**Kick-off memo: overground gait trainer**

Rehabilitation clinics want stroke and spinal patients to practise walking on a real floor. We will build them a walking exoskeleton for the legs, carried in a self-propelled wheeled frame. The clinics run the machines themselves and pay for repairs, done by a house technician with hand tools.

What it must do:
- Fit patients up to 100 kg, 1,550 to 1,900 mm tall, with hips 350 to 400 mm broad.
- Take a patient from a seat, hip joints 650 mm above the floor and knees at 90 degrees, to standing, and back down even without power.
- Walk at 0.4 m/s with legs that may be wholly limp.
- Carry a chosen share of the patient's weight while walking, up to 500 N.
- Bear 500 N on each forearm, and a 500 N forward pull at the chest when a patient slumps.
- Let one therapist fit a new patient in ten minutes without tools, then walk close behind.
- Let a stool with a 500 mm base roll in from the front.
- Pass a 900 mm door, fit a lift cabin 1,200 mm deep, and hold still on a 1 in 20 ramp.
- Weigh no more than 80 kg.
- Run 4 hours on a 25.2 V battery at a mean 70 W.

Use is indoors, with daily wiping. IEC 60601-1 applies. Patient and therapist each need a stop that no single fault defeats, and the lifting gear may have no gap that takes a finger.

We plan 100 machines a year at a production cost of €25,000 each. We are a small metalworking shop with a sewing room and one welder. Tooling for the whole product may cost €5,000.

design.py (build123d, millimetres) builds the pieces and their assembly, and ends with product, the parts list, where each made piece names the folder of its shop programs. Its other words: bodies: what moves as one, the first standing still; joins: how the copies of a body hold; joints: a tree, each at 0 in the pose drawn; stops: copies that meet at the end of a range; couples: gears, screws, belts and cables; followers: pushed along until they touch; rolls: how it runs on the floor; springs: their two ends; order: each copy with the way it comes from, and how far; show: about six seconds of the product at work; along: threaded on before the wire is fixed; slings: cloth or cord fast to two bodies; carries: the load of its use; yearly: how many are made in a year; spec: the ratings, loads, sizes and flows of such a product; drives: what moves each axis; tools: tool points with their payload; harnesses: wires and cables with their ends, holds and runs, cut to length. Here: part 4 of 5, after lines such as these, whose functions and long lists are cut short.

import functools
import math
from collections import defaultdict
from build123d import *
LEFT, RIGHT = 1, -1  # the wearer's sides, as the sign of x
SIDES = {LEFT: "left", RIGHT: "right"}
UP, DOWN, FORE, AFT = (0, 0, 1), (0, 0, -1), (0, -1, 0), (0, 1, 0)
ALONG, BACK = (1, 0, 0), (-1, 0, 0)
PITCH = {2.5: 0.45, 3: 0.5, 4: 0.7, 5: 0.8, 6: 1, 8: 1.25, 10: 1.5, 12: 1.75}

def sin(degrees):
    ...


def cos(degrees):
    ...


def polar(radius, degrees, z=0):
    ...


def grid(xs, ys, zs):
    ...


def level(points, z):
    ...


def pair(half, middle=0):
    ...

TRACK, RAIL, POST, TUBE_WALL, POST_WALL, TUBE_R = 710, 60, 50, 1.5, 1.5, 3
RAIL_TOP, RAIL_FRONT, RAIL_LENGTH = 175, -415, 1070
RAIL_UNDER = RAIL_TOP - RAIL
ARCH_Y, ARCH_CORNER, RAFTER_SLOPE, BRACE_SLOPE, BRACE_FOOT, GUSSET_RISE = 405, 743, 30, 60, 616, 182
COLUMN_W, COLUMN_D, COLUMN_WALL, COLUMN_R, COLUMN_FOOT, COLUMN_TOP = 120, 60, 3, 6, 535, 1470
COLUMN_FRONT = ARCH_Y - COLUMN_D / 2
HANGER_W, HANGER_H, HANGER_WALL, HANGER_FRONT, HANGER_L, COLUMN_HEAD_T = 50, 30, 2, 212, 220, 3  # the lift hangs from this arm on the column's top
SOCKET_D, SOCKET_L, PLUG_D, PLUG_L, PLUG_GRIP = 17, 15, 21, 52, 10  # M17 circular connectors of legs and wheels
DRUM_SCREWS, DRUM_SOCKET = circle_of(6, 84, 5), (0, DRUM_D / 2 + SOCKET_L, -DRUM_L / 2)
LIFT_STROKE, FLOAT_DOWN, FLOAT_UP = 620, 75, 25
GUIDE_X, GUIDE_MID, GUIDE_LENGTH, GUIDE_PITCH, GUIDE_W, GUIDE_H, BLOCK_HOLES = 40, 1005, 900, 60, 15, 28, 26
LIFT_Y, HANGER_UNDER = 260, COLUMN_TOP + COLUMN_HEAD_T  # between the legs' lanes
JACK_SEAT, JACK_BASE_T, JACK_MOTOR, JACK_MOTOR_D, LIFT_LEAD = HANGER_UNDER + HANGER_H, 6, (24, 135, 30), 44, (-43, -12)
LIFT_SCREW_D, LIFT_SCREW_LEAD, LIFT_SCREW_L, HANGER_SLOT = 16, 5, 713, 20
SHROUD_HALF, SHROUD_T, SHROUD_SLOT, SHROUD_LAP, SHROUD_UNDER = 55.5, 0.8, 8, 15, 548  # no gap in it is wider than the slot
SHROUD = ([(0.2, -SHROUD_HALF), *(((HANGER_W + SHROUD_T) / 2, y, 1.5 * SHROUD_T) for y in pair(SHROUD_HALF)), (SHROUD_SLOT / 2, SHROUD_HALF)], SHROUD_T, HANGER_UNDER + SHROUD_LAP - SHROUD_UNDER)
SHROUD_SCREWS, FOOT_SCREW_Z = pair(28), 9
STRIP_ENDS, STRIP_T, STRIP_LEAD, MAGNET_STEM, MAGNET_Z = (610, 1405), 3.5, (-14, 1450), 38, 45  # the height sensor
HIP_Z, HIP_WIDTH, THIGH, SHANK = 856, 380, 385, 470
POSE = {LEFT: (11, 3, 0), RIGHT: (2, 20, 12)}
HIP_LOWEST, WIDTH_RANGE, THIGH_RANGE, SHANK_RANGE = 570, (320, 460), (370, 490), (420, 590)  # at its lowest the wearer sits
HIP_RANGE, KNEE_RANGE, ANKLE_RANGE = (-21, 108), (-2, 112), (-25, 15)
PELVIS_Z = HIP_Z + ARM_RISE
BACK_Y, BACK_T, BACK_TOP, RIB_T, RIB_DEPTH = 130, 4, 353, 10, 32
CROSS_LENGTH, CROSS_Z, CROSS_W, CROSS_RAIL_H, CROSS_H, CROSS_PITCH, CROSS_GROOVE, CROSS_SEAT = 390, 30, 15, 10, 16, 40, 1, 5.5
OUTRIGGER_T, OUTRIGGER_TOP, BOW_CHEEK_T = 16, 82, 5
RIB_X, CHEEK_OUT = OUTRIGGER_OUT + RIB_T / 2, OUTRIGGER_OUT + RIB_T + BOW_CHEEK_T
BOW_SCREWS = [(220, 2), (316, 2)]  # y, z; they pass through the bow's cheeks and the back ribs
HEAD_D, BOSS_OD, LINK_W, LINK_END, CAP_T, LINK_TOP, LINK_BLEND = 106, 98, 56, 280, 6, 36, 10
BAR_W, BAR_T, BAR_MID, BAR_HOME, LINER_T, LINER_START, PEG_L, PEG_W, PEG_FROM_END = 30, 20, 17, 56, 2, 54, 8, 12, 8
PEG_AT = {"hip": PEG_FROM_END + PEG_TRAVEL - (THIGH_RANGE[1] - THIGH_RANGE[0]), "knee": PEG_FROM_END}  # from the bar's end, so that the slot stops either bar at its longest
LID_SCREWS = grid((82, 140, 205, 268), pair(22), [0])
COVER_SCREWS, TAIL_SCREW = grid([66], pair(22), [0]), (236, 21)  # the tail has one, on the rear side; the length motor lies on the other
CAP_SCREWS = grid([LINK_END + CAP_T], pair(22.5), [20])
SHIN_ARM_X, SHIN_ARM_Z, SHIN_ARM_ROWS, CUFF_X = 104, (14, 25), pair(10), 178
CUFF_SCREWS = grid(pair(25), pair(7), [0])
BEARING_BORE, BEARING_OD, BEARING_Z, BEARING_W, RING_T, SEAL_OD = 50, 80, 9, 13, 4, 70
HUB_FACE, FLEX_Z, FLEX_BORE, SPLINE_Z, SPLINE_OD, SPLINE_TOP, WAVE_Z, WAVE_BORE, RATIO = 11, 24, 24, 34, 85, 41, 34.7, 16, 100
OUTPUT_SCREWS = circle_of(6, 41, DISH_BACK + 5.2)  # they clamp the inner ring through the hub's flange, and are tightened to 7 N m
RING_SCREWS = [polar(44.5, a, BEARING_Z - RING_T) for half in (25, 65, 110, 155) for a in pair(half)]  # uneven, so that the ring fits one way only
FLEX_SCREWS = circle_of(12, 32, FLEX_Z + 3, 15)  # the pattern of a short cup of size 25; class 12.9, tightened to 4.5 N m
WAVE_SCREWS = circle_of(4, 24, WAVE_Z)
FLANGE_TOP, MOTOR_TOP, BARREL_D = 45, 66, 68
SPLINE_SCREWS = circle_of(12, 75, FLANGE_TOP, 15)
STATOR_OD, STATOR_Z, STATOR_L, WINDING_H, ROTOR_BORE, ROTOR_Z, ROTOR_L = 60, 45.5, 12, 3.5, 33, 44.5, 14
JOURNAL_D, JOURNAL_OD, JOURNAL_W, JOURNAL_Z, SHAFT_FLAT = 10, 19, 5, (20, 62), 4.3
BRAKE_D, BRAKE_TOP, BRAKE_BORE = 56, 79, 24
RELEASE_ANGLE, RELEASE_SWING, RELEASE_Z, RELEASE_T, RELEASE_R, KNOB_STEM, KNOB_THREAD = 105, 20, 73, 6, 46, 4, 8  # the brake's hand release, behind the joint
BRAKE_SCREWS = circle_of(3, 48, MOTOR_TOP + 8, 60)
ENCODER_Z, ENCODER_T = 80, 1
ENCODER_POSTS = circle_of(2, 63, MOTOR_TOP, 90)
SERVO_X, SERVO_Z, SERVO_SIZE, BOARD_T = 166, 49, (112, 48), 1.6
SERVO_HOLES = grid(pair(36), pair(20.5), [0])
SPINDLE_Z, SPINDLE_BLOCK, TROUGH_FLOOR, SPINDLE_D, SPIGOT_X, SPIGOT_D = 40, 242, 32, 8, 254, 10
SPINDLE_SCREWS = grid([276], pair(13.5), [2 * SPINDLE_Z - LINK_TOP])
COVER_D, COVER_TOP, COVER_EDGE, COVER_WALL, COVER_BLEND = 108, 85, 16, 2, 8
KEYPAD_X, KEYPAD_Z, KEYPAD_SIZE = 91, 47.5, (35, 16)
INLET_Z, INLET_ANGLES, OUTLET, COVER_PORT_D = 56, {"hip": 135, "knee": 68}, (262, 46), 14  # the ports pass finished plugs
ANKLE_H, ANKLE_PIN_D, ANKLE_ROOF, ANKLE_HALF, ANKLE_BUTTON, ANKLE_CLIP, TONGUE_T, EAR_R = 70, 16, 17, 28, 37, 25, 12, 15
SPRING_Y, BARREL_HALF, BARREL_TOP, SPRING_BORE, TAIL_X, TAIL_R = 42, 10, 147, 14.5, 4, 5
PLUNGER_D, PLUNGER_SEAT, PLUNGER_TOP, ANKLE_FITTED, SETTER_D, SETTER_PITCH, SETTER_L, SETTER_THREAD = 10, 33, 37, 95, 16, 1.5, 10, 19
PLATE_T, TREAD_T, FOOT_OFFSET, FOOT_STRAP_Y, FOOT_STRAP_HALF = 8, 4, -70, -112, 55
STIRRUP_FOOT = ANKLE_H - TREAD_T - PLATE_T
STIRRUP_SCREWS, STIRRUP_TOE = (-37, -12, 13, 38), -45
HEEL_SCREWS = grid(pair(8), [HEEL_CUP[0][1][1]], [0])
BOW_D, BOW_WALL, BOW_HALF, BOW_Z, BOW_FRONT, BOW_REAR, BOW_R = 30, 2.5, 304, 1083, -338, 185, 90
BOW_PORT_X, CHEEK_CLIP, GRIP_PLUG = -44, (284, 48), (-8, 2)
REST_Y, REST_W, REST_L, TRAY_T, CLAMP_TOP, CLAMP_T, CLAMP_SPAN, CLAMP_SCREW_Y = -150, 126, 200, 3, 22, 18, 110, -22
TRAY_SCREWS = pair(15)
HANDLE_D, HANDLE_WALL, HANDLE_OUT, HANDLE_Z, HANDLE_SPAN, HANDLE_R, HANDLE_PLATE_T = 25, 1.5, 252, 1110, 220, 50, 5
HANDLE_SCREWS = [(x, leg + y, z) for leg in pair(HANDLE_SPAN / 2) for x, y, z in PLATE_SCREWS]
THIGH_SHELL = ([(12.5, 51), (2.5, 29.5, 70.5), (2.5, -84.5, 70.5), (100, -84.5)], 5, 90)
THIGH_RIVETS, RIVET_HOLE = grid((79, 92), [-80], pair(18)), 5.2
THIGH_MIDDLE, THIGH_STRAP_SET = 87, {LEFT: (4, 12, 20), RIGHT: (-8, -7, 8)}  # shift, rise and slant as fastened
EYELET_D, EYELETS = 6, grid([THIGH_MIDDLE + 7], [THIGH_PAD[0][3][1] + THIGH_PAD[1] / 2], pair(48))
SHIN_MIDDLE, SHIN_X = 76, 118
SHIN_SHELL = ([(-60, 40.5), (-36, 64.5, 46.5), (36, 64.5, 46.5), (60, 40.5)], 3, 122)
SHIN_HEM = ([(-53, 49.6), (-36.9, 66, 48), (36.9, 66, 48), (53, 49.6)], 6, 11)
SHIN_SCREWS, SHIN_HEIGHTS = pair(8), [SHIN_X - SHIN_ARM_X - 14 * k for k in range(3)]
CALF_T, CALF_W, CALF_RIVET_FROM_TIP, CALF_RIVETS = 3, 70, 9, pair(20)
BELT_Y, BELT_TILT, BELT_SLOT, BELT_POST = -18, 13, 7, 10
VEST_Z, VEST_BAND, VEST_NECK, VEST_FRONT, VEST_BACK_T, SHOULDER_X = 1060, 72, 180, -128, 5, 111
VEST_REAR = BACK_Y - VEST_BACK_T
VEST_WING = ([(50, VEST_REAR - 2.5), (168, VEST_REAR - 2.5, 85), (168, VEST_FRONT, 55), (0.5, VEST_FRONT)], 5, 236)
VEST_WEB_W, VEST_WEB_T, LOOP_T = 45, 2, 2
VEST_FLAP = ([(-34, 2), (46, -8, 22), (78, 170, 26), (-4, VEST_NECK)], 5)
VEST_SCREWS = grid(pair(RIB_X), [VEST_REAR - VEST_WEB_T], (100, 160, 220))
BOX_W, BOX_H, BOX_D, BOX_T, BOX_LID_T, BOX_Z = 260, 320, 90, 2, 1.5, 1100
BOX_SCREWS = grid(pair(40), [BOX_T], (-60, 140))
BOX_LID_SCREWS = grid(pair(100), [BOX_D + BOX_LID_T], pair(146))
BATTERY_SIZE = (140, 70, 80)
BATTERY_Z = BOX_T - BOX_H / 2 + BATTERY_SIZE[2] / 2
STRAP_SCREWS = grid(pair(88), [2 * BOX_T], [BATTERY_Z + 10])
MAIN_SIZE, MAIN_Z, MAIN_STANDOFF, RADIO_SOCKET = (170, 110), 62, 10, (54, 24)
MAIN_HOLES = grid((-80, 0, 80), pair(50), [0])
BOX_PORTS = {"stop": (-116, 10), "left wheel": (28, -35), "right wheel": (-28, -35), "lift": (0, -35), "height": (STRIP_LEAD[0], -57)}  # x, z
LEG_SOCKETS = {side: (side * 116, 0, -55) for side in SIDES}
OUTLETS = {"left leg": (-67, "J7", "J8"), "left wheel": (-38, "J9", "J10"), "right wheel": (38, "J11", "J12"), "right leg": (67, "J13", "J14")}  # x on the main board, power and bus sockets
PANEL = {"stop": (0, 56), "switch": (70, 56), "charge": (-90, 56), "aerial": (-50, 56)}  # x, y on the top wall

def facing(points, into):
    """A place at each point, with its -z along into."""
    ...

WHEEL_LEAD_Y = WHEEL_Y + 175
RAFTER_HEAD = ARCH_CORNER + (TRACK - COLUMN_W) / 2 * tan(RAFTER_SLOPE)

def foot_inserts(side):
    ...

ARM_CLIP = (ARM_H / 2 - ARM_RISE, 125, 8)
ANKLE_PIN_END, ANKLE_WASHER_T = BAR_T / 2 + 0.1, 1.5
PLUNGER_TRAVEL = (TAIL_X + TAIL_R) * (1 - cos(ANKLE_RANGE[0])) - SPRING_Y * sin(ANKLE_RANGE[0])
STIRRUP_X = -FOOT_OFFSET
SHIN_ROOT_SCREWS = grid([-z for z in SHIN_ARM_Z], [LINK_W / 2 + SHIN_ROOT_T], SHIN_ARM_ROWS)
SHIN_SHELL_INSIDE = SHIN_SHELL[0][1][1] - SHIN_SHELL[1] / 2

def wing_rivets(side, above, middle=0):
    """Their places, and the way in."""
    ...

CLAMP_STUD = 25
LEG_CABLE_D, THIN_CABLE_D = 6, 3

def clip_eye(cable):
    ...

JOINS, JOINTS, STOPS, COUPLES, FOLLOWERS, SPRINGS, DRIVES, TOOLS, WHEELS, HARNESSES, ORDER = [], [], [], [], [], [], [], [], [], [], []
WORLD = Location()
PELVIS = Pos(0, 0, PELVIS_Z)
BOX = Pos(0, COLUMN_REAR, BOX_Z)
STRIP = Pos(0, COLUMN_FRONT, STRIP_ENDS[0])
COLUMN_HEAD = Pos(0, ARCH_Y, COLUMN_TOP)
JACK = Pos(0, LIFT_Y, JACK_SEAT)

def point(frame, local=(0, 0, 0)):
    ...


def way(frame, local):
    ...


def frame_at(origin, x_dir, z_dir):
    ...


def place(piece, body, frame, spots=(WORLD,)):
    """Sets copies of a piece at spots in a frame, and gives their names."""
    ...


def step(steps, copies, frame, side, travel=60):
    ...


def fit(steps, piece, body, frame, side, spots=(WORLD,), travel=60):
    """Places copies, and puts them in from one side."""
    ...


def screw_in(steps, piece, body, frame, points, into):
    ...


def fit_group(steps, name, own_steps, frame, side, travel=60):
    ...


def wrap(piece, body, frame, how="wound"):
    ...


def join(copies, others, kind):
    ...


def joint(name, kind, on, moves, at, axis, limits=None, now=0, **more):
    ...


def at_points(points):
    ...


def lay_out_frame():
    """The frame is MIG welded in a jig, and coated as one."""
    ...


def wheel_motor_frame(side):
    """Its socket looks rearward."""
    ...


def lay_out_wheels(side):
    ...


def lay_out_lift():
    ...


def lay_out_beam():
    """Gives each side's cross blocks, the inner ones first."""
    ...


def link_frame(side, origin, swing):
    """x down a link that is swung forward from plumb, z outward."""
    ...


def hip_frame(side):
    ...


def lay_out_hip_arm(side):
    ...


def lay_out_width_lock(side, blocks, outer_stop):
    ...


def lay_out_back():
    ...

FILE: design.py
def lay_out_link(side, kind, at, output, upper, link, bar_piece, bar_frame, extension):
    """A link with its joint drive, sliding bar, length drive and boards; gives the copies that others refer to."""
    name, rotor, bar, steps = f"{SIDES[side]} {kind}", f"{SIDES[side]} {kind} rotor", f"{link} bar", []
    made = {"housing": fit(steps, "Link housing", link, at, UP)}
    seat = at * Pos(0, 0, BEARING_Z)
    step(steps, place("Output bearing outer", link, seat) + place("Output bearing inner", upper, seat), at, DOWN)
    inner = []
    made["ring"] = fit(inner, "Bearing ring", link, at, DOWN)
    join(fit(inner, "Output seal", link, at, UP), made["ring"], "press")
    fit_group(steps, f"{name} ring", inner, at, DOWN)
    screw_in(steps, "Ring screw", link, at, RING_SCREWS, UP)
    hub = fit(steps, "Output hub", upper, output, UP)
    rod = fit(steps, "Sensor rod", upper, at, UP)
    join(rod, hub, "glue")
    low, high = (at * Pos(0, 0, z) for z in JOURNAL_Z)
    fit(steps, "Preload washer", upper, low, UP)
    step(steps, place("Rotor bearing outer", upper, low) + place("Rotor bearing inner", rotor, low), at, UP)
    flexspline = fit(steps, "Flexspline", upper, output, UP)
    screw_in(steps, "Flexspline screw", upper, output, FLEX_SCREWS, DOWN)
    fit(steps, "Circular spline", link, at, UP)
    fit(steps, "Housing seal", link, at, UP)
    inner = []
    shaft = fit(inner, "Rotor shaft", rotor, at, UP)
    join(fit(inner, "Rod bush", rotor, at, UP), shaft, "press")
    magnets = fit(inner, "Motor rotor", rotor, at, UP)
    join(magnets, shaft, "glue")
    generator = fit(inner, "Wave generator", rotor, at, DOWN)
    screw_in(inner, "Wave generator screw", rotor, at, WAVE_SCREWS, UP)
    fit_group(steps, rotor, inner, at, UP)
    inner = []
    barrel = fit(inner, "Motor housing", link, at, UP)
    rings = place("Rotor bearing outer", link, high) + place("Rotor bearing inner", rotor, high)
    step(inner, rings, at, DOWN)
    made["stator"] = fit(inner, "Motor stator", link, at, DOWN)
    join(rings[:1], barrel, "press")
    join(made["stator"], barrel, "glue")
    fit_group(steps, f"{name} stator", inner, at, UP)
    screw_in(steps, "Spline screw", link, at, SPLINE_SCREWS, DOWN)
    made["brake"] = place("Brake body", link, at)
    release = f"{name} release"
    lever = place("Brake lever", release, at * Rot(0, 0, side * RELEASE_ANGLE))
    step(steps, made["brake"] + lever + place("Brake disc", rotor, at), at, UP)
    screw_in(steps, "Brake screw", link, at, BRAKE_SCREWS, DOWN)
    cup = fit(steps, "Magnet cup", upper, at, UP)
    join(rod + fit(steps, "Output magnet", upper, at, UP), cup, "glue")
    fit(steps, "Encoder spacer", link, at, UP, at_points(ENCODER_POSTS))
    made["encoder"] = fit(steps, "Encoder board", link, at, UP, [Pos(0, 0, ENCODER_Z + ENCODER_T) * Rot(180, 0, 0)])
    screw_in(steps, "Board screw", link, at, level(ENCODER_POSTS, ENCODER_Z + ENCODER_T), DOWN)
    fit(steps, "Slide liner", link, at, DOWN, [Pos(0, 0, BAR_MID) * Rot(a, 0, 0) for a in (0, 180)])
    fit(steps, "Link lid", link, at, DOWN)
    screw_in(steps, "Lid screw", link, at, LID_SCREWS, UP)
    fit(steps, "Link cap", link, at, ALONG)
    screw_in(steps, "Cap screw", link, at, CAP_SCREWS, BACK)
    made["bar"] = fit(steps, bar_piece, bar, bar_frame, ALONG, travel=LINK_END)
    made["spindle"] = place("Length drive", link, at * Pos(0, 0, SPINDLE_Z) * Rot(90 - 90 * side, 0, 0) * Pos(0, 0, -SPINDLE_Z)) + place("Length nut", bar, at * Pos(BAR_HOME + PEG_AT[kind] + extension, 0, 0))
    step(steps, made["spindle"], at, UP)
    screw_in(steps, "Length drive screw", link, at, SPINDLE_SCREWS, DOWN)
    servo = at * Pos(SERVO_X, 0, SERVO_Z)
    fit(steps, "Servo spacer", link, servo, UP, at_points(level(SERVO_HOLES, LINK_TOP - SERVO_Z)))
    made["servo"] = fit(steps, "Servo board", link, servo, UP)
    screw_in(steps, "Board screw", link, servo, level(SERVO_HOLES, BOARD_T), DOWN)
    fit_group(ORDER, link, steps, at, UP)
    made["last"] = place("Output screw", upper, output, facing(OUTPUT_SCREWS, UP))
    ORDER.append({"put": made["last"], "path": [way(output, (0, 0, -30)), [0, -400, 0]]})
    axis = BACK if kind == "hip" else ALONG
    joint(name, "hinge", upper, link, point(at), axis, *((HIP_RANGE, POSE[side][0]) if kind == "hip" else (KNEE_RANGE, POSE[side][1])))
    joint(rotor, "hinge", link, rotor, point(at), axis)
    joint(release, "hinge", link, release, point(at, (0, 0, RELEASE_Z)), ALONG, (0, RELEASE_SWING), holds_by=lever + made["brake"])
    shortest, longest = THIGH_RANGE if kind == "hip" else SHANK_RANGE
    joint(f"{link} length", "slide", link, bar, point(at, (LINK_END, 0, BAR_MID)), way(at, ALONG), (0, longest - shortest), extension)
    COUPLES.append({"follows": rotor, "drive": name, "ratio": RATIO, "between": generator + flexspline, "unit": True})
    DRIVES.append({"joint": name, "by": made["stator"] + magnets, "rated": 42, "peak": 110, "speed": 120, "brake": True})  # 0.6 N m x 100 x 70%; the reducer limits the peak; 2000 rpm
    DRIVES.append({"joint": f"{link} length", "by": made["spindle"], "rated": 250, "peak": 500, "speed": 2.5, "brake": True})  # the screw locks itself
    return made


def lay_out_cover(side, kind, at, link):
    """Gives the key pad, and the grommets where the cables come in and go out, each with its place."""
    steps, tail, release = [], [(TAIL_SCREW[0], side * TAIL_SCREW[1], 0)], f"{SIDES[side]} {kind} release"
    cover = fit(steps, f"{SIDES[side].title()} drive cover", link, at, UP)
    join(fit(steps, "Cover insert", link, at, DOWN, facing(level(COVER_SCREWS, LINK_TOP) + level(tail, TROUGH_FLOOR), UP)), cover, "press")  # knurled, and melted in
    keys = fit(steps, "Key pad", link, at * frame_at((KEYPAD_X, side * (0.6 - LINK_W / 2), KEYPAD_Z), ALONG, (0, -side, 0)), UP)
    join(keys, cover, "glue")
    fit_group(ORDER, f"{link} cover", steps, at, UP)
    screw_in(ORDER, "Cover screw", link, at, COVER_SCREWS + tail, UP)
    knob = fit(ORDER, "Release knob", release, at * facing([polar(RELEASE_R, side * RELEASE_ANGLE, RELEASE_Z)], polar(-1, side * RELEASE_ANGLE))[0], UP, travel=25)
    STOPS.extend({"joint": release, "at": angle, "between": knob + cover} for angle in (0, RELEASE_SWING))
    # The cover slides along its cables until the slit grommets are closed round them
    ports = {}
    for use, angle in INLET_ANGLES.items():
        ports[use] = fit_grommet(ORDER, "Slit grommet" if use == kind else "Blind grommet", link, cover, at * facing([polar(COVER_D / 2, side * angle, INLET_Z)], polar(-1, side * angle))[0])
    outlet = fit_grommet(ORDER, "Slit grommet" if kind == "hip" else "Small slit grommet", link, cover, at * facing([(OUTLET[0], side * LINK_W / 2, OUTLET[1])], (0, -side, 0))[0])
    return {"keys": keys, "inlet": ports[kind], "outlet": outlet, "frame": at}


def fit_grommet(steps, piece, body, wall, at):
    """Snaps it into a wall, and gives the hold that it offers a harness."""
    copy = fit(steps, piece, body, at, UP, travel=12)
    join(copy, wall, "snap")
    return {"by": copy[0], "at": point(at, (0, 0, -1)), "along": way(at, UP)}


def fit_plug(on, at):
    """Screws a plug on the socket at whose face it stands, and gives it as the end of a harness."""
    plug = fit(ORDER, "Power plug", "frame", at, UP, travel=20)[0]
    return {"on": on, "drawn": plug, "by": "M17 5", "at": point(at, (0, 0, PLUG_L - PLUG_GRIP)), "out": way(at, UP), "amps": 20}

def lay_out_foot(side, ankle, swing, bar_copy):
    name, toes_up = SIDES[side], POSE[side][2]
    bar, foot = f"{name} shank bar", f"{name} foot"
    centre = point(ankle, (0, 0, BAR_MID))
    shank, at = link_frame(LEFT, centre, swing), link_frame(LEFT, centre, swing + toes_up)
    sole = Pos(*centre) * Rot(-swing - toes_up, 0, 0) * Pos(side * FOOT_OFFSET, 0, -STIRRUP_FOOT - PLATE_T)
    steps = []
    stirrup = fit(steps, "Stirrup", foot, at, UP)
    join(fit(steps, "Ankle bush", foot, at, UP), stirrup, "press")
    plate = fit(steps, f"{name.title()} footplate", foot, sole, DOWN)
    screw_in(steps, "Stirrup screw", foot, sole, grid([side * STIRRUP_X], STIRRUP_SCREWS, [0]), UP)
    fit(steps, "Heel cup", foot, sole * Pos(0, 0, PLATE_T), UP)
    screw_in(steps, "Heel screw", foot, sole, HEEL_SCREWS, UP)
    tread = fit(steps, "Tread", foot, sole, DOWN, [Pos(0, 0, -TREAD_T / 2) * Rot(0, 90 - 90 * side, 0)])
    insole = fit(steps, f"{name.title()} sensor insole", foot, sole * Pos(0, 0, PLATE_T), UP)
    join(tread + insole, plate, "glue")
    barrel, slide, top = shank * frame_at((0, SPRING_Y, 0), AFT, BACK), f"{name} ankle plunger", PLUNGER_TOP + ANKLE_FITTED
    plunger = fit(ORDER, "Ankle plunger", slide, barrel, UP, travel=BARREL_TOP + 10)
    spring = fit(ORDER, "Ankle spring", bar, barrel * Pos(0, 0, PLUNGER_TOP), UP, travel=BARREL_TOP - PLUNGER_TOP + 5)
    fit(ORDER, "Spring setter", bar, barrel * Pos(0, 0, top + SETTER_L), UP, travel=20)
    SPRINGS.append({"copy": spring[0], "from": [slide, point(barrel, (0, 0, PLUNGER_TOP))], "to": [bar, point(barrel, (0, 0, top))]})
    fit_group(ORDER, foot, steps, shank, ALONG, 40)
    pin = ankle * Pos(0, 0, BAR_MID)
    fit(ORDER, "Ankle pin", bar, pin, DOWN, travel=25)
    fit(ORDER, "Ankle washer", bar, pin * Pos(0, 0, ANKLE_PIN_END), UP, travel=10)
    screw_in(ORDER, "Ankle screw", bar, pin, [(0, 0, ANKLE_PIN_END + ANKLE_WASHER_T)], DOWN)
    screw_in(ORDER, "Ankle clip screw", bar, shank, [(-ANKLE_BUTTON, -ANKLE_HALF, 0)], AFT)  # plugs a second hole for the clip
    behind = shank * frame_at((-ANKLE_CLIP, SPRING_Y + BARREL_HALF, 0), (0, 0, side), AFT)
    clip = fit_clip("Small cable clip", "Ankle clip screw", bar, behind, THIN_CABLE_D)
    instep = sole * Pos(0, FOOT_STRAP_Y, 0) * Rot(0, 0, 90 - 90 * side)
    strap = wrap("Foot strap", foot, instep, "threaded")
    join(strap, plate, "glue")  # it runs through both slots, and is bonded under the plate
    join(strap, wrap("Foot strap keeper", foot, instep), "sew")
    join(strap, wrap("Foot strap tab", foot, instep), "sew")  # sewn to the short end; it draws the long end down on the shoe, and holds it with hook and loop
    joint(f"{name} ankle", "hinge", bar, foot, centre, BACK, ANKLE_RANGE, toes_up, after={"lift": 150}, holds_by=plunger + stirrup)  # with the foot off the floor
    joint(slide, "slide", bar, slide, point(barrel, (0, 0, PLUNGER_SEAT)), way(barrel, UP), (0, PLUNGER_TRAVEL))
    FOLLOWERS.append({"joint": slide, "between": plunger + stirrup, "toward": -1})
    STOPS.extend({"joint": f"{name} ankle", "at": a - toes_up, "between": stirrup + bar_copy} for a in ANKLE_RANGE)
    TOOLS.append({"on": plate[0], "at": point(sole, (0, -30, PLATE_T)), "payload_kg": 6})  # shank and foot of a wearer of 100 kg; set at the sole, they ask about as much of the hip as the whole limp leg
    return {"insole": insole[0], "sole": sole, "clip": clip}


def lay_out_cuffs(side, thigh, shank):
    # The webbing of both cuffs is riveted to their shells, and closes with hook and loop that is not drawn
    # The pads hold on self-adhesive hook tape, and peel off for washing or to bare the screws
    name = SIDES[side]
    cuff = lambda link, x: link * frame_at((x, 0, 0), DOWN, (-side, 0, 0))
    body, at = f"{name} thigh", cuff(thigh, CUFF_X)
    shell = fit(ORDER, "Thigh shell", body, at, ALONG, travel=20)
    screw_in(ORDER, "Cuff screw", body, thigh * Pos(CUFF_X, 0, -THIGH_SHELL[1]), CUFF_SCREWS, UP)
    webbing = wrap("Thigh band", body, at)
    join(fit(ORDER, "Cuff rivet", body, at, AFT, facing(THIGH_RIVETS, FORE), 15), shell, "stake")
    join(wrap("Thigh pad", body, at), webbing, "glue")
    fit(ORDER, "Eyelet", body, at, AFT, facing(EYELETS, FORE), 10)
    shift, rise, slant = THIGH_STRAP_SET[side]
    fastened = at * Pos(THIGH_MIDDLE + shift, 0, side * rise) * Rot(0, side * slant, 0)
    join(wrap("Thigh strap", body, fastened), webbing + wrap("Thigh strap binding", body, fastened), "sew")
    body, at = f"{name} shank", cuff(shank, SHIN_ARM_X)
    shin = shank * frame_at((SHIN_X, 0, -SHIN_MIDDLE), (0, 0, -side), BACK)
    steps = []
    shell, calf = fit(steps, "Shin shell", body, shin, FORE, travel=20), at * Pos(SHIN_MIDDLE, 0, 0)
    for piece, wing in (("Calf tab", LEFT), ("Calf strap", RIGHT)):
        steps.append({"put": place(piece, body, calf), "in_place": "wound"})
        spots, into = wing_rivets(wing, CALF_T)
        join(fit(steps, "Calf rivet", body, calf, tuple(-v for v in into), facing(spots, into), 8), shell, "stake")
    fit(steps, "Shin arm", body, at, UP, travel=100)
    screw_in(steps, "Shin shell screw", body, shin, grid(SHIN_SCREWS, [SHIN_SHELL_INSIDE], SHIN_HEIGHTS[:1]), AFT)
    fit_group(ORDER, f"{name} shin rest", steps, at, AFT)
    screw_in(ORDER, "Shin arm screw", body, at, SHIN_ROOT_SCREWS, FORE)
    steps = []
    pad = fit(steps, "Shin pad", body, shin, FORE)
    join(pad, fit(steps, "Shin lining", body, shin, FORE, travel=100) + fit(steps, "Shin hem", body, shin, AFT, [Pos(0, 0, z) for z in pair((SHIN_SHELL[2] + SHIN_HEM[2]) / 2)]), "sew")
    fit_group(ORDER, f"{name} shin pad", steps, shin, FORE, 100)
    join(pad, shell, "glue")


def lay_out_leg(side):
    name, (hip, knee, _) = SIDES[side], POSE[side]
    thigh = link_frame(side, point(hip_frame(side)), hip)
    shank = link_frame(side, point(thigh, (THIGH, 0, 0)), hip - knee)
    ankle = shank * Pos(SHANK - ANKLE_H, 0, 0)
    leg = {"hip": lay_out_link(side, "hip", thigh, hip_frame(side), f"{name} hip arm", f"{name} thigh", f"{name.title()} thigh bar", thigh * Pos(THIGH, 0, 0), THIGH - THIGH_RANGE[0]),
           "knee": lay_out_link(side, "knee", shank, thigh * Pos(THIGH, 0, 0), f"{name} thigh bar", f"{name} shank", f"{name.title()} shank bar", ankle, SHANK - SHANK_RANGE[0])}
    STOPS.extend({"joint": f"{name} hip", "at": a - hip, "between": leg["hip"]["ring"] + [f"{name.title()} hip arm-1"]} for a in HIP_RANGE)
    STOPS.extend({"joint": f"{name} knee", "at": a - knee, "between": leg["knee"]["ring"] + leg["hip"]["bar"]} for a in KNEE_RANGE)
    leg["foot"] = lay_out_foot(side, ankle, hip - knee, leg["knee"]["bar"])
    leg["hip"] |= lay_out_cover(side, "hip", thigh, f"{name} thigh")
    leg["knee"] |= lay_out_cover(side, "knee", shank, f"{name} shank")
    return leg


def grip_frame(side):
    return frame_at((side * BOW_HALF, BOW_FRONT, BOW_Z), ALONG, FORE)


def lay_out_armrests():
    steps = []
    bow = fit(steps, "Armrest bow", "pelvis", frame_at((0, BOW_FRONT, BOW_Z), AFT, UP), UP)
    cheeks = place("Bow cheek", "pelvis", PELVIS, [frame_at((x, 0, 0), AFT, ALONG) for x in (CHEEK_OUT - BOW_CHEEK_T, -CHEEK_OUT)])
    steps.append({"put": cheeks, "along": bow[0]})
    join(cheeks, bow, "weld")
    fit_group(ORDER, "armrest", steps, WORLD, UP)
    for side in SIDES:
        screw_in(ORDER, "Bow screw", "pelvis", PELVIS, [(side * CHEEK_OUT, y, z) for y, z in BOW_SCREWS], (-side, 0, 0))
        at = Pos(side * BOW_HALF, REST_Y, BOW_Z) * Rot(0, 0, 90 - 90 * side)
        for y in pair(-side * CLAMP_SPAN / 2):
            join(fit(ORDER, "Rest clamp", "pelvis", at, (0, -side, 0), [Pos(0, y, 0) * Rot(90, 0, 0)], 290), bow, "clamp")
        fit(ORDER, "Clamp lever", "pelvis", at, ALONG, [frame_at((14, y, CLAMP_SCREW_Y), (0, -y, 0), ALONG) for y in pair(CLAMP_SPAN / 2)], CLAMP_STUD + 3)
        rest = at * Pos(0, 0, CLAMP_TOP)
        tray = fit(ORDER, "Forearm tray", "pelvis", rest, UP)
        screw_in(ORDER, "Tray screw", "pelvis", rest, grid(TRAY_SCREWS, pair(CLAMP_SPAN / 2), [TRAY_T]), DOWN)
        pad = fit(ORDER, "Forearm pad", "pelvis", rest * Pos(0, 0, TRAY_T), UP)
        join(pad + wrap("Forearm loop", "pelvis", rest * Pos(0, -side * 50, 0)) + wrap("Forearm strap", "pelvis", rest * Pos(0, -side * 50, 0)), tray, "glue")
        steps, at = [], frame_at((side * COLUMN_W / 2, ARCH_Y, HANDLE_Z), (0, side, 0), (side, 0, 0))
        handle = fit(steps, "Handle", "frame", at, UP, [frame_at((0, 0, HANDLE_PLATE_T), UP, BACK)])
        join(handle, fit(steps, "Handle plate", "frame", at, DOWN, [Pos(0, y) for y in pair(HANDLE_SPAN / 2)]), "weld")
        fit_group(ORDER, f"{SIDES[side]} handle", steps, at, UP)
        screw_in(ORDER, "Handle screw", "frame", at, HANDLE_SCREWS, DOWN)
        join(wrap("Handle grip", "frame", Pos(side * HANDLE_OUT, ARCH_Y, HANDLE_Z)), handle, "glue")


def on_panel(name):
    return BOX * Pos(*PANEL[name], BOX_H / 2)


def leg_socket_frame(side):
    return BOX * facing([LEG_SOCKETS[side]], AFT)[0]


def lay_out_box():
    """Gives the grommets in the front wall."""
    steps = []
    box = fit(steps, "Control box", "frame", BOX, AFT)
    join(fit(steps, "Standoff", "frame", BOX, FORE, facing([(x, 0, MAIN_Z + z) for x, z, _ in MAIN_HOLES], FORE), 15), box, "press")  # clinched into the sheet
    join(fit(steps, "Clinch nut", "frame", BOX, FORE, facing([(x, 0, z) for x, _, z in STRAP_SCREWS] + [(x, BOX_D - BOX_T, z) for x, _, z in BOX_LID_SCREWS], AFT), 10), box, "press")
    ports = {name: fit_grommet(steps, "Small grommet" if name in ("stop", "height") else "Cable grommet", "frame", box, BOX * facing([(x, 0, z)], AFT)[0]) for name, (x, z) in BOX_PORTS.items()}
    for piece, at in (("Stop button", on_panel("stop")), ("Charge socket", on_panel("charge")), ("Aerial", on_panel("aerial")), *(("Leg socket", leg_socket_frame(side)) for side in SIDES)):
        fit(steps, piece, "frame", at, UP)
        fit(steps, f"{piece} nut", "frame", at, DOWN, travel=35)
    join(fit(steps, "Power switch", "frame", on_panel("switch"), UP), box, "snap")
    fit_group(ORDER, "control box", steps, BOX, AFT)
    screw_in(ORDER, "Box screw", "frame", BOX, BOX_SCREWS, FORE)
    ORDER.append({"put": place("Battery", "frame", BOX * Pos(0, BOX_T + BATTERY_SIZE[1] / 2, BATTERY_Z)), "path": [[0, 8, 0], [0, 0, 25], [0, 90, 0]]})
    join(["Battery-1"], box, "glue")  # pull-tab mounting tape, which lets go when the pack is changed
    fit(ORDER, "Battery strap", "frame", BOX * Pos(0, 0, STRAP_SCREWS[0][2]), AFT, travel=BOX_D)
    screw_in(ORDER, "Box screw", "frame", BOX, STRAP_SCREWS, FORE)
    fit(ORDER, "Main board", "frame", MAIN, UP, travel=BOX_D)
    screw_in(ORDER, "Main board screw", "frame", MAIN, level(MAIN_HOLES, BOARD_T), DOWN)
    return ports


MAIN = BOX * frame_at((0, MAIN_STANDOFF, MAIN_Z), BACK, AFT)


def fit_clip(piece, screw, body, at, cable):
    """Gives the hold that it offers a harness."""
    clip = fit(ORDER, piece, body, at, UP, travel=20)
    screw_in(ORDER, screw, body, at, [(0, 0, 2)], DOWN)
    return {"by": clip[0], "at": point(at, clip_eye(cable)), "along": way(at, AFT)}


def lay_out_cable_holds():
    """What holds the cables outside the box and the covers, their plugs, and the wearer's stop buttons."""
    holds = {"column": fit_grommet(ORDER, "Column grommet", "frame", ["Column head-1"], COLUMN_HEAD * Pos(*LIFT_LEAD, COLUMN_HEAD_T)),
             "strip": fit_grommet(ORDER, "Small tube grommet", "frame", ["Column-1"], facing([(STRIP_LEAD[0], COLUMN_FRONT, STRIP_LEAD[1])], AFT)[0]),
             "bow": fit_grommet(ORDER, "Small tube grommet", "pelvis", ["Armrest bow-1"], facing([(BOW_PORT_X, BOW_REAR + BOW_D / 2, BOW_Z)], FORE)[0]),
             "cheek": fit_clip("Small cable clip", "Cheek clip screw", "pelvis", PELVIS * frame_at((-CHEEK_OUT, *CHEEK_CLIP), UP, BACK), THIN_CABLE_D)}
    for number, (side, name) in enumerate(SIDES.items(), 1):
        steps, at = [], grip_frame(side)
        join(fit(steps, "Grip plug", "pelvis", at, UP), ["Armrest bow-1"], "glue")
        fit(steps, "Grip button", "pelvis", at * Pos(0, 0, GRIP_PLUG[1]), UP)
        fit_group(ORDER, f"{name} grip button", steps, at, UP, 35)
        join(fit(ORDER, "Armrest grip", "pelvis", at, UP, travel=130), ["Armrest bow-1"], "press")
        at = frame_at((side * (HIP_WIDTH / 2 + ARM_CLIP[2]), ARM_CLIP[1], HIP_Z - ARM_CLIP[0]), (side * cos(20), sin(20), 0), DOWN)
        holds[f"{name} arm"] = fit_clip("Cable clip", "Clip screw", f"{name} hip arm", at, LEG_CABLE_D)
        holds[f"{name} rail"] = fit_grommet(ORDER, "Rail grommet", "frame", [f"{name.title()} base rail-1"], facing([(side * TRACK / 2, WHEEL_LEAD_Y, RAIL_UNDER)], UP)[0])
        holds[f"{name} wheel"] = fit_plug(f"Wheel motor case-{number}", wheel_motor_frame(side) * facing([DRUM_SOCKET], FORE)[0])
        holds[f"{name} leg"] = fit_plug(f"Leg socket-{number}", leg_socket_frame(side) * Pos(0, 0, SOCKET_L))
    return holds


def lay_out_shroud():
    """The halves slide up between the outriggers while the frame is on its trestle."""
    screws = lambda side, z: screw_in(ORDER, "Shroud screw", "frame", Pos(0, LIFT_Y, z + SHROUD_LAP / 2), grid([side * (HANGER_W / 2 + SHROUD_T)], SHROUD_SCREWS, [0]), (-side, 0, 0))
    steps, at = [], Pos(0, LIFT_Y, COLUMN_FOOT)
    foot = fit(steps, "Shroud foot", "frame", at, DOWN)
    for side in SIDES:
        fit(ORDER, "Lift shroud", "frame", Pos(0, LIFT_Y, SHROUD_UNDER + SHROUD[2] / 2), DOWN, [Rot(0, 90 - 90 * side, 0)], SHROUD[2])
        screws(side, HANGER_UNDER)
        join(fit(steps, "Cover insert", "frame", at, (side, 0, 0), facing(foot_inserts(side), (-side, 0, 0)), 10), foot, "press")  # knurled, and melted in
    fit_group(ORDER, "shroud foot", steps, at, DOWN, 40)
    for side in SIDES:
        screws(side, SHROUD_UNDER)
        screw_in(ORDER, "Shroud foot screw", "frame", at, [(side * COLUMN_W / 2, ARCH_Y - LIFT_Y, FOOT_SCREW_Z)], (-side, 0, 0))


def lay_out_last():
    fit(ORDER, "Box lid", "frame", BOX, AFT, travel=BOX_D + 10)
    screw_in(ORDER, "Box screw", "frame", BOX, BOX_LID_SCREWS, FORE)
    join(fit(ORDER, "Back pad", "pelvis", PELVIS * Pos(0, BACK_Y, 0), FORE), ["Back plate-1"], "glue")
    vest, front = Pos(0, 0, VEST_Z), Pos(0, VEST_FRONT - VEST_WING[1] / 2, VEST_Z)
    steps = []
    back = fit(steps, "Vest back", "pelvis", vest * Pos(0, BACK_Y, 0), FORE)
    wings = {side: fit(steps, f"{name.title()} vest wing", "pelvis", vest, FORE) for side, name in SIDES.items()}
    panels = {}
    for side, wing in wings.items():
        shoulder = vest * Pos(side * SHOULDER_X, 0, 0)
        strap = fit(steps, "Shoulder strap", "pelvis", shoulder, UP)
        panels[side] = fit(steps, "Vest loop panel", "pelvis", front, FORE, [Pos(0, -LOOP_T, 0) * Rot(0, 0, 180) if side == LEFT else WORLD])
        tab = fit(steps, "Shoulder tab", "pelvis", shoulder, FORE)
        join(strap, wing + back + tab, "sew")
        join(tab, fit(steps, "Shoulder tab binding", "pelvis", shoulder, FORE), "sew")
        join(wing, back + panels[side], "sew")
        join(fit(steps, "Vest webbing", "pelvis", vest * Pos(side * RIB_X, VEST_REAR, 0), FORE), back, "sew")
    flap = fit(steps, "Vest flap", "pelvis", front * Pos(0, -LOOP_T, 0), FORE)
    join(flap, panels[RIGHT] + fit(steps, "Vest flap binding", "pelvis", front * Pos(0, -LOOP_T - VEST_FLAP[1], 0), FORE), "sew")
    fit_group(ORDER, "vest", steps, vest, FORE)
    fit(ORDER, "Vest washer", "pelvis", vest, FORE, facing(VEST_SCREWS, AFT))
    screw_in(ORDER, "Vest screw", "pelvis", vest * Pos(0, -1, 0), VEST_SCREWS, AFT)
    waist = PELVIS * Pos(0, BELT_Y, 0) * Rot(BELT_TILT, 0, 0)
    belt = wrap("Waist belt", "left hip arm", waist, "threaded")  # one end goes round the left arm's post and is stitched to itself; the other folds back on hook and loop
    join(belt, wrap("Belt pad", "left hip arm", waist) + wrap("Belt loop strip", "left hip arm", waist), "sew")


lay_out_frame()
for each in SIDES:
    lay_out_wheels(each)
lay_out_lift()
CROSS_BLOCKS = lay_out_beam()
for each in SIDES:
    lay_out_hip_arm(each)
lay_out_back()
lay_out_armrests()
lay_out_width_lock(LEFT, CROSS_BLOCKS[LEFT], "Width stop screw-3")
lay_out_width_lock(RIGHT, CROSS_BLOCKS[RIGHT], "Width stop screw-2")
PORTS = lay_out_box()
HOLDS = lay_out_cable_holds()
LEGS = {each: lay_out_leg(each) for each in SIDES}
for each in SIDES:
    lay_out_cuffs(each, LEGS[each]["hip"]["frame"], LEGS[each]["knee"]["frame"])
lay_out_shroud()
lay_out_last()


# ---- Wiring
# Rails
#   BAT   battery, 25.2 V (29.4 V charged), 27 A with all joints and wheels at rated load, 30 A fuse; the charger feeds it with 2 A through a 4 A fuse and a diode
#   VM    BAT behind the relays K1 and K2 in series; fused 15 A to each leg, 7.5 A to each wheel, and 5 A ahead of the lift's bridge
#         The silicone wires bear 38 A from the battery, 21 A to a leg and 16 A to a wheel; the lift's cores bear 6.5 A
#         Before every start the node between the relays must stay dead, first with VM empty and then with VM charged through 100 ohm; only then do K2 and K1 close
#   VL    BAT behind a 1 A fuse and the power switch; it stays on in a stop. Main and servo boards make 12 V and 3.3 V, 1 A, from it
#   CAN   250 kbit/s on a jacketed twisted pair from plug to plug, which bears the star of four 2 m branches; every node has a crystal clock
# Loads
#   hip and knee motors, 5 A, 14 A peak     three-phase bridge of their servo board     "motor" leads; "leg socket", "hip bus" and "knee bus" feed the boards
#     in the windings; a board takes 7 A from VM at most, which gives peak torque up to a third of full speed
#   their Hall sensors, for commutation     three inputs of the servo board             "Hall" leads
#   hip and knee brakes, 0.3 A              low-side switch on VM, so a stop shuts them "brake" leads
#     a knob behind each joint holds its brake open without power; before a start each motor pushes against its brake, and finds one that was left open
#   joint encoders                          SSI of their servo board                    "encoder" leads
#   length motors, 0.2 A, and their keys    DRV8871 and two inputs of the servo board   "length motor" and "keys" leads
#     their pulses are counted from the short end of the stroke, and stored
#   heel and toe films                      two analogue inputs of the knee's board     "sole" leads
#   wheel motors, 2.5 A, 6 A peak           their own drivers, on CAN                   "wheel" cables, inside the frame's tubes
#   wheel brakes, 0.4 A                     those drivers, from VM                      the same
#   lift, 4 A, only while the wheels stand  H-bridge of the main board                  "lift" cable, inside the column
#   lift's and pelvis's potentiometers      ADS1115 of the main board                   "lift" and "height" cables
#     their difference is the float's travel, and so the weight that is carried; the lift stops at the float's top, and at 3 A
#   three stop buttons, 2 NC each           in series with the coils of K1 and K2       "helper's stop" and "wearer's stop"

HIP_LOOP = {LEFT: [(222, 92, 35), (262, 112, -12), (262, 88, 35)], RIGHT: [(-235, 85, 25)]}
COLOURS = ("red", "black", "yellow", "green", "blue", "white", "orange")
CAN_PAIR = {"kind": "2x0.08 PTFE twisted pair robot cable", "d": 2}
JOINT_AMPS, WHEEL_AMPS = 5.3, 2.9  # motor at rated load, and brake


def socket(board, ref, **more):
    return {"board": board, "ref": ref, **more}


def terminal(copy, frame, at, out, row, by="lead", **more):
    return {"on": copy, "by": by, "at": point(frame, at), "out": way(frame, out), "row": way(frame, row), **more}


def led(length, frame, *points):
    """A free length, and the points that the fitter leads it by."""
    return [length, *(point(frame, p) for p in points)]


def sleeved(*via):
    return {"via": list(via), "cover": "grey sleeve"}


def harness(name, after, ends, holds, runs, **conductors):
    HARNESSES.append({"name": name, "after": after, "ends": ends, "holds": holds, "runs": runs, **conductors})


def lead(name, after, first, via, second, nets, size, amps, holds=None):
    """Pin to pin between two ends; via is one run's length and points, or several runs."""
    wires = [[net, f"a.{k + 1}", f"b.{k + 1}", f"{size} {COLOURS[k]}", amps] for k, net in enumerate(nets)]
    harness(name, after, {"a": first, "b": second}, holds or {}, via if holds else [["a", *via, "b"]], wires=wires)


def bus(size, amps, rail, first, second):
    """Supply wires and the CAN pair between two places; each is one five-pole plug, or a power and a bus plug."""
    pins = lambda power, data=None: [(power, 1), (power, 2), *((data, k) if data else (power, k + 2) for k in (1, 2, 3))]
    ends = list(zip(pins(*first), pins(*second)))
    singles = [("GND", f"{size} silicone black", amps), (rail, f"{size} silicone red", amps), ("VL", "AWG26 PTFE red", 0.3)]
    wires = [[net, f"{a}.{m}", f"{b}.{n}", wire, load] for (net, wire, load), ((a, m), (b, n)) in zip(singles, ends)]
    cores = [[net, str(m), str(n), colour, 0.05] for (net, colour), ((_, m), (_, n)) in zip((("CANH", "yellow"), ("CANL", "green")), ends[3:])]
    return {"wires": wires, "cables": [{**CAN_PAIR, "from": first[-1], "to": second[-1], "cores": cores}]}


def fused(outlet):
    return f"VM_{outlet}>VM".upper().replace(" ", "_")


def wire_joint(side, kind):
    made, name = LEGS[side][kind], f"{SIDES[side]} {kind}"
    at, board = made["frame"], made["servo"][0]
    winding = (STATOR_OD / 2 - 1.8, 0, STATOR_Z + STATOR_L + 2)
    lead(f"{name} motor", board, terminal(made["stator"][0], at, winding, ALONG, FORE, pitch=2.5), led(77, at, (50, 3, 59), (80, 12, 56)), socket(board, "J5", fitted_in_place=True), "UVW", "AWG18 silicone", 5)
    sensors = terminal(made["stator"][0], at, polar(winding[0], -12, winding[2] + 1), ALONG, UP, pitch=0.7)
    lead(f"{name} Hall", board, sensors, led(115, at, (44, -6, 61), (70, 1, 62), (120, 5, 63)), socket(board, "J11", keyed="length"), ("+3V3", "GND", "HALL_U", "HALL_V", "HALL_W"), "AWG30 PTFE", 0.02)
    lead(f"{name} encoder", board, socket(made["encoder"][0], "J1"), led(105, at, (46, 0, 73), (51, 0, 65), (70, -2, 65), (120, -4, 63)), socket(board, "J6"), ("+3V3", "GND", "SCK", "ANGLE"), "AWG30 PTFE", 0.02)
    lead(f"{name} length motor", board, terminal(made["spindle"][0], at, (SPINDLE_BLOCK + 5, side * 8, SPINDLE_Z), (0, side, 0), ALONG), led(76 + 7 * side, at, (246, side * 15, 47), (238, side * 12, 60), (222, -12, 63)), socket(board, "J10", keyed="length"),
         ("LENGTH_A", "LENGTH_B", "+3V3", "GND", "LENGTH_PULSE"), "AWG30 PTFE", 0.2)
    lead(f"{name} brake", board, terminal(made["brake"][0], at, polar(BRAKE_D / 2, -20, MOTOR_TOP + 4), polar(1, -20), UP), led(115, at, (44, -12, 66), (60, -11, 62), (120, -12, 62)), socket(board, "J7"), ("BRAKE_V", "BRAKE"), "AWG30 PTFE", 0.3)
    keys = terminal(made["keys"][0], at, (KEYPAD_X, side * (0.6 - LINK_W / 2), KEYPAD_Z), (0, side, 0), ALONG)
    lead(f"{name} keys", board, keys, led(90 - 10 * side, at, (KEYPAD_X - 2, -side * 21, 50), (KEYPAD_X - 6, -side * 19, 58), (105, -side * 16, 62), (130, -17, 62)), socket(board, "J8"), ("KEYS", "GND", "KEY_DOWN"), "AWG30 PTFE", 0.01)


def into_joint(side, kind):
    """Ends, holds and runs of a bus from a cover's inlet round the motor to the servo board."""
    made = LEGS[side][kind]
    at, board = made["frame"], made["servo"][0]
    around = led({"hip": 138, "knee": 84}[kind], at, *(polar(42, side * angle, 53) for angle in range(INLET_ANGLES[kind] - 20, 20, -22)))
    ends = {"power in": socket(board, "J1"), "bus in": socket(board, "J2")}
    return ends, {"inlet": made["inlet"], "fork": {"at": point(at, (76, -4, 50)), "along": way(at, ALONG)}}, [["inlet", *around, "fork"], ["fork", 27, "power in"], ["fork", 33, "bus in"]]


def out_of_box(name, split, length, **more):
    """The same from a fused outlet of the main board."""
    ends = {end: socket("Main board-1", ref, keyed="label and length", **more) for end, ref in zip(("power", "bus"), OUTLETS[name][1:])}
    return ends, {"split": {"at": point(BOX, split), "along": DOWN}}, [["power", length, "split"], ["bus", length + 6, "split"]]


def wire_leg(side):
    name, hip, knee, foot = SIDES[side], *(LEGS[side][part] for part in ("hip", "knee", "foot"))
    for kind in INLET_ANGLES:
        wire_joint(side, kind)
    plug = HOLDS[f"{name} leg"]
    ends, holds, runs = out_of_box(f"{name} leg", (side * 72, 42, -25), 48)
    ends["socket"] = terminal(plug["on"], leg_socket_frame(side), (0, 0, -10), DOWN, ALONG, "solder", pitch=2.8)
    runs.append(["split", *led(100, BOX, (side * 80, 46, -56), (side * 108, 40, -58)), "socket"])
    harness(f"{name} leg socket", "Main board-1", ends, holds, runs, **bus("AWG16", 2 * JOINT_AMPS, fused(f"{name} leg"), ("power", "bus"), ["socket"]))
    ends, holds, runs = into_joint(side, "hip")
    between = sleeved("plug", 640, [side * 165, 280, PELVIS_Z - 220], "clip", *led(228, Pos(0, 0, HIP_Z), *HIP_LOOP[side]), "inlet")
    harness(f"{name} hip bus", hip["last"][0], ends | {"plug": plug}, holds | {"clip": HOLDS[f"{name} arm"]}, [between, *runs], **bus("AWG16", 2 * JOINT_AMPS, "VM", ["plug"], ("power in", "bus in")))
    ends, holds, runs = into_joint(side, "knee")
    at, board = hip["frame"], hip["servo"][0]
    ends |= {"power": socket(board, "J3"), "bus": socket(board, "J4")}
    first = [["power", *led(48, at, (252, side * 6, 53)), "outlet"], ["bus", *led(57 - 7 * side, at, (246, side * 12, 55)), "outlet"],
             sleeved("outlet", *led(320, at, (285, side * 110, 50), (400, side * 135, 56)), "inlet")]
    harness(f"{name} knee bus", knee["last"][0], ends, holds | {"outlet": hip["outlet"]}, first + runs, **bus("AWG16", JOINT_AMPS, "VM", ("power", "bus"), ("power in", "bus in")))
    at = knee["frame"]
    insole = terminal(foot["insole"], foot["sole"], (side * 43, 32, PLATE_T + 3.5), AFT, ALONG)
    runs = [["a", *led(60 + 5 * side, at, (246, side * 8, 54)), "outlet"], sleeved("outlet", *led(240, at, (270, side * 105, 42), (320, side * 90, 32)), "clip", *led(150, foot["sole"], (side * 70, 85, 45)), "b")]
    lead(f"{name} sole", foot["clip"]["by"], socket(knee["servo"][0], "J9", keyed="length"), runs, insole, ("+3V3", "HEEL", "TOE"), "AWG30 PTFE", 0.01, {"outlet": knee["outlet"], "clip": foot["clip"]})


def wire_wheel(side):
    name, x = f"{SIDES[side]} wheel", side * TRACK / 2
    ends, holds, runs = out_of_box(name, (side * 31, 42, -8), 30, fitted_in_place=True)
    tubes = [[side * 28, ARCH_Y, BOX_Z - 70], [side * 28, ARCH_Y, RAFTER_HEAD + 30], [side * COLUMN_W / 2, ARCH_Y, RAFTER_HEAD], [x - side * 26, ARCH_Y, ARCH_CORNER + 15], [x, ARCH_Y, ARCH_CORNER - 30],
             [x, ARCH_Y, RAIL_TOP + 60], [x, ARCH_Y - 2, RAIL_TOP - 10], *([x, y, RAIL_TOP - RAIL / 2] for y in (ARCH_Y - 30, ARCH_Y - 120, 0, WHEEL_LEAD_Y + 35))]
    runs.append(sleeved("split", 53, "port", 1690, *tubes, "rail", 130, [x - side * 14, WHEEL_LEAD_Y - 8, 70], "motor"))
    harness(name, HOLDS[name]["drawn"], ends | {"motor": HOLDS[name]}, holds | {"port": PORTS[name], "rail": HOLDS[f"{SIDES[side]} rail"]}, runs, **bus("AWG18", WHEEL_AMPS, fused(name), ("power", "bus"), ["motor"]))


def wire_box():
    board, main = "Main board-1", lambda ref, **more: socket("Main board-1", ref, **more)
    pack = terminal("Battery-1", BOX, (45, 56, BATTERY_Z + BATTERY_SIZE[2] / 2), UP, ALONG)
    harness("battery", board, {"a": pack, "b": main("J1")}, {}, [["a", *led(170, BOX, (58, 66, -10), (76, 68, 40)), "b"]],
            wires=[[net, f"a.{k}", f"b.{k}", f"AWG12 silicone {colour}", 4 * JOINT_AMPS + 2 * WHEEL_AMPS] for k, net, colour in ((1, "GND", "black"), (2, "PACK", "red"))])
    lead("power switch", board, terminal("Power switch-1", on_panel("switch"), (0, 0, -14), DOWN, ALONG, "spade 4.8", pitch=7), [55], main("J4"), ("SWITCH", "VL"), "AWG22", 0.8)
    lead("charger", board, terminal("Charge socket-1", on_panel("charge"), (0, 0, -16), DOWN, ALONG, "solder", pitch=5), [60], main("J5", keyed="length"), ("CHARGE", "GND"), "AWG20", 2)
    lead("helper's stop", board, terminal("Stop button-1", on_panel("stop"), (0, 0, -28), DOWN, ALONG, "solder", pitch=3), [55], main("J2"), ("VL", "STOP_A1", "VL", "STOP_B1"), "AWG24", 0.05)
    (x, y), (offset, end, height) = LIFT_LEAD, JACK_MOTOR
    actuator = terminal("Lift actuator-1", JACK, (offset - JACK_MOTOR_D / 2, end - 10, height), BACK, AFT)
    run = ["a", *led(130, BOX, (0, 62, -6)), "port", 436, [0, ARCH_Y - 5, BOX_Z + 5], [x, ARCH_Y + y, COLUMN_TOP - 80], "column", 92, "b"]
    cores = (("LIFT_A", "brown", 4), ("LIFT_B", "blue", 4), ("+3V3", "white", 0.001), ("LIFT_POT", "grey", 0.001), ("GND", "black", 0.001))
    cable = {"kind": "5x0.5 cable", "d": LEG_CABLE_D, "from": "a", "to": "b", "cores": [[net, str(k), str(k), colour, amps] for k, (net, colour, amps) in enumerate(cores, 1)]}
    harness("lift", board, {"a": main("J6", fitted_in_place=True, keyed="length"), "b": actuator}, {"port": PORTS["lift"], "column": HOLDS["column"]}, [run], cables=[cable])
    x, z = STRIP_LEAD
    runs = [["a", *led(150, BOX, (-16, 56, -20)), "port"], sleeved("port", 450, [x, ARCH_Y + 10, BOX_Z - 24], [x, ARCH_Y + 8, z - 35], "column", 70, [x + 4, COLUMN_FRONT - 18, z - 14], "b")]
    lead("height", HOLDS["strip"]["by"], main("J15", fitted_in_place=True), runs, terminal("Height sensor-1", STRIP, (0, -STRIP_T / 2, STRIP_ENDS[1] - STRIP_ENDS[0]), UP, ALONG), ("+3V3", "GND", "HEIGHT"), "AWG26", 0.001, {"port": PORTS["height"], "column": HOLDS["strip"]})
    ends = {"a": terminal("Aerial-1", on_panel("aerial"), (0, 0, -10), DOWN, ALONG), "b": terminal(board, MAIN, (*RADIO_SOCKET, BOARD_T + 3.2), UP, ALONG, "U.FL", exit=UP)}
    harness("aerial", board, ends, {}, [["a", 80, "b"]], cables=[{"kind": "coax", "d": 1.13, "from": "a", "to": "b"}])


def wire_grips():
    """Both grips' buttons lie in series in each of the two channels; their leads run inside the bow."""
    ends = {"board": socket("Main board-1", "J3", fitted_in_place=True)}
    runs = [["board", *led(90, BOX, (-100, 40, 24)), "port"], sleeved("port", 580, [-116, 385, BOX_Z + 4], [-92, 340, PELVIS_Z - 130], "cheek", *led(135, PELVIS, (-68, 258, 82), (-54, 240, 116)), "bow")]
    for number, (side, name) in enumerate(SIDES.items(), 1):
        ends[name] = terminal(f"Grip button-{number}", grip_frame(side), (0, 0, GRIP_PLUG[1] - 28), DOWN, ALONG, "solder", pitch=3)
        bend = [[side * (BOW_HALF - BOW_R + BOW_R * sin(a)), BOW_REAR - BOW_R + BOW_R * cos(a), BOW_Z] for a in (0, 30, 60, 90)]
        runs.append(sleeved("bow", 823 - side * BOW_PORT_X, [BOW_PORT_X + side * 20, BOW_REAR - 3, BOW_Z], *bend, name))
    wires = [[f"STOP_{channel}{net}", a, b, f"AWG26 PTFE {colour}", 0.05] for channel, k, colour in (("A", 1, "red"), ("B", 3, "yellow"))
             for net, a, b in (("1", f"board.{k}", f"left.{k}"), ("_LINK", f"left.{k + 1}", f"right.{k}"), ("2", f"right.{k + 1}", f"board.{k + 1}"))]
    harness("wearer's stop", HOLDS["cheek"]["by"], ends, {"port": PORTS["stop"], "cheek": HOLDS["cheek"], "bow": HOLDS["bow"]}, runs, wires=wires)


for each in SIDES:
    wire_leg(each)
    wire_wheel(each)
wire_box()
wire_grips()


BLACK, WHITE, GREY = "#17181a paint", "#f4f4f2 paint", "#3a3c40 paint"
CLOTH, WEBBING, LOOP = "#1b1b1d fabric", "#232324 fabric", "#26272c fabric"
STEEL, ALU, ALU_7075, SHEET = "mild steel S235", "aluminium 6061-T6", "aluminium 7075-T6", "aluminium 5052-H32"
ANODISED = "#17181a anodised"

MADE = [
    (STEEL, WHITE, ["Left base rail", "Right base rail", "Upright", "Rafter", "Gusset", "Brace", "Column", "Column head", "Rail pad", "Castor boss"]),
    ("structural steel S355", WHITE, ["Lift hanger"]),
    (STEEL, "zinc steel", ["Nut plate"]),
    ("structural steel S355", GREY, ["Armrest bow", "Bow cheek"]),
    (STEEL, GREY, ["Handle", "Handle plate"]),
    (ALU, ANODISED, ["Wheel fork", "Fork cheek", "Wheel hub", "Carriage plate", "Outrigger", "Pelvis beam", "Left width slider", "Right width slider", "Link lid", "Link cap", "Rest clamp",
                     "Back plate", "Back rib", "Float spacer", "Thigh shell", "Shin shell", "Heel cup", "Grip plug"]),
    (ALU_7075, ANODISED, ["Left hip arm", "Right hip arm", "Link housing", "Bearing ring", "Motor housing", "Left thigh bar", "Right thigh bar", "Left shank bar", "Right shank bar", "Stirrup", "Shin arm",
                          "Left footplate", "Right footplate", "Spring shelf", "Lift yoke"]),
    (SHEET, "aluminium", ["Forearm tray", "Battery strap"]),
    (SHEET, WHITE, ["Control box", "Box lid"]),
    (SHEET, GREY, ["Lift shroud"]),
    ("stainless steel 420", "stainless steel", ["Output hub", "Rotor shaft", "Ankle pin"]),  # the hub's bar is bought hardened and tempered to about 300 HB
    ("stainless steel 303", "stainless steel", ["Float rod"]),
    ("brass C360", "brass", ["Sensor rod", "Magnet cup", "Ankle plunger"]),
    ("spring steel", "zinc steel", ["Float spring", "Ankle spring"]),
    ("acetal (POM)", "black plastic", ["Slide liner", "Float sleeve"]),
    ("PA12", WHITE, ["Left drive cover", "Right drive cover"]),
    ("PA12", GREY, ["Shroud foot"]),
    ("rubber", "black rubber", ["Tread"]),
    ("foam", "#161617 foam", ["Forearm pad"]),
    ("fabric", CLOTH, ["Thigh pad", "Shin pad", "Shin lining", "Shin hem", "Belt pad", "Back pad", "Vest back", "Left vest wing", "Right vest wing", "Shoulder strap", "Foot strap", "Forearm loop",
                       "Thigh strap binding", "Shoulder tab binding", "Vest flap binding"]),
    ("fabric", WEBBING, ["Thigh band", "Thigh strap", "Calf strap", "Calf tab", "Foot strap tab", "Foot strap keeper", "Forearm strap", "Waist belt", "Vest webbing"]),
    ("fabric", LOOP, ["Vest flap", "Vest loop panel", "Shoulder tab", "Belt loop strip"]),
    ("FR4", "green plastic", ["Servo board", "Encoder board", "Main board"]),
]


def unit(name, material, finish, grams, **more):
    return {"bought": name, "material": material, "finish": finish, "grams": grams, **more}


def threads(points, into, d, depth, male=False, pitch=None):
    return [{"male": male, "d": d, "pitch": pitch or PITCH[d], "from": list(p), "to": list(Vector(p) + Vector(into) * depth)} for p in points]


ORIGIN = [(0, 0, 0)]
CASTOR = "swivel castor, stem or bolt hole 75 x 25, M12 x 25, brake, 60 kg"
WHEEL_MOTOR = "flat planetary servo gear motor 98 x 33, 9 to 1, 24 V 60 W, 6 N m, with encoder, CAN driver, M17 socket and spring-applied brake with hand release that holds 9 N m"
GUIDE = f"profile rail and carriages 15, standard, {GUIDE_LENGTH} long, 11.4 kN"
CROSS_GUIDE = f"miniature profile rail and carriages MGN15H, light preload, {CROSS_LENGTH} long, 6.4 kN, 9.1 kN at rest"
INDEX = "index plunger M12x1.5, pin 6, travel 6, no rest position"
ACTUATOR = (f"ball screw lift drive {LIFT_SCREW_D} x {LIFT_SCREW_LEAD} with self-locking worm gear motor 24 V 100 W, 3000 N at 10 mm/s, peak and holding 6000 N, stroke {LIFT_STROKE}, "
            "with safety nut, geared ten-turn potentiometer, end switches and hand lowering wheel")
ROLLERS = "crossed roller bearing 50 x 80 x 13, split outer ring, 20.9 kN"
REDUCER = "strain wave reducer, short cup component set 25, 85 x 17, 100 to 1, 47 N m, peak 110 N m"
MOTOR = "frameless torque motor 60 x 12, bore 33, 0.6 N m, peak 1.7 N m, 2000 rpm at 24 V, with three Hall sensors in its slots"
BRAKE = "slim spring-applied brake 1 N m, 24 V 7 W, 56 x 13, hub with flat, rotary hand release lever that latches open"
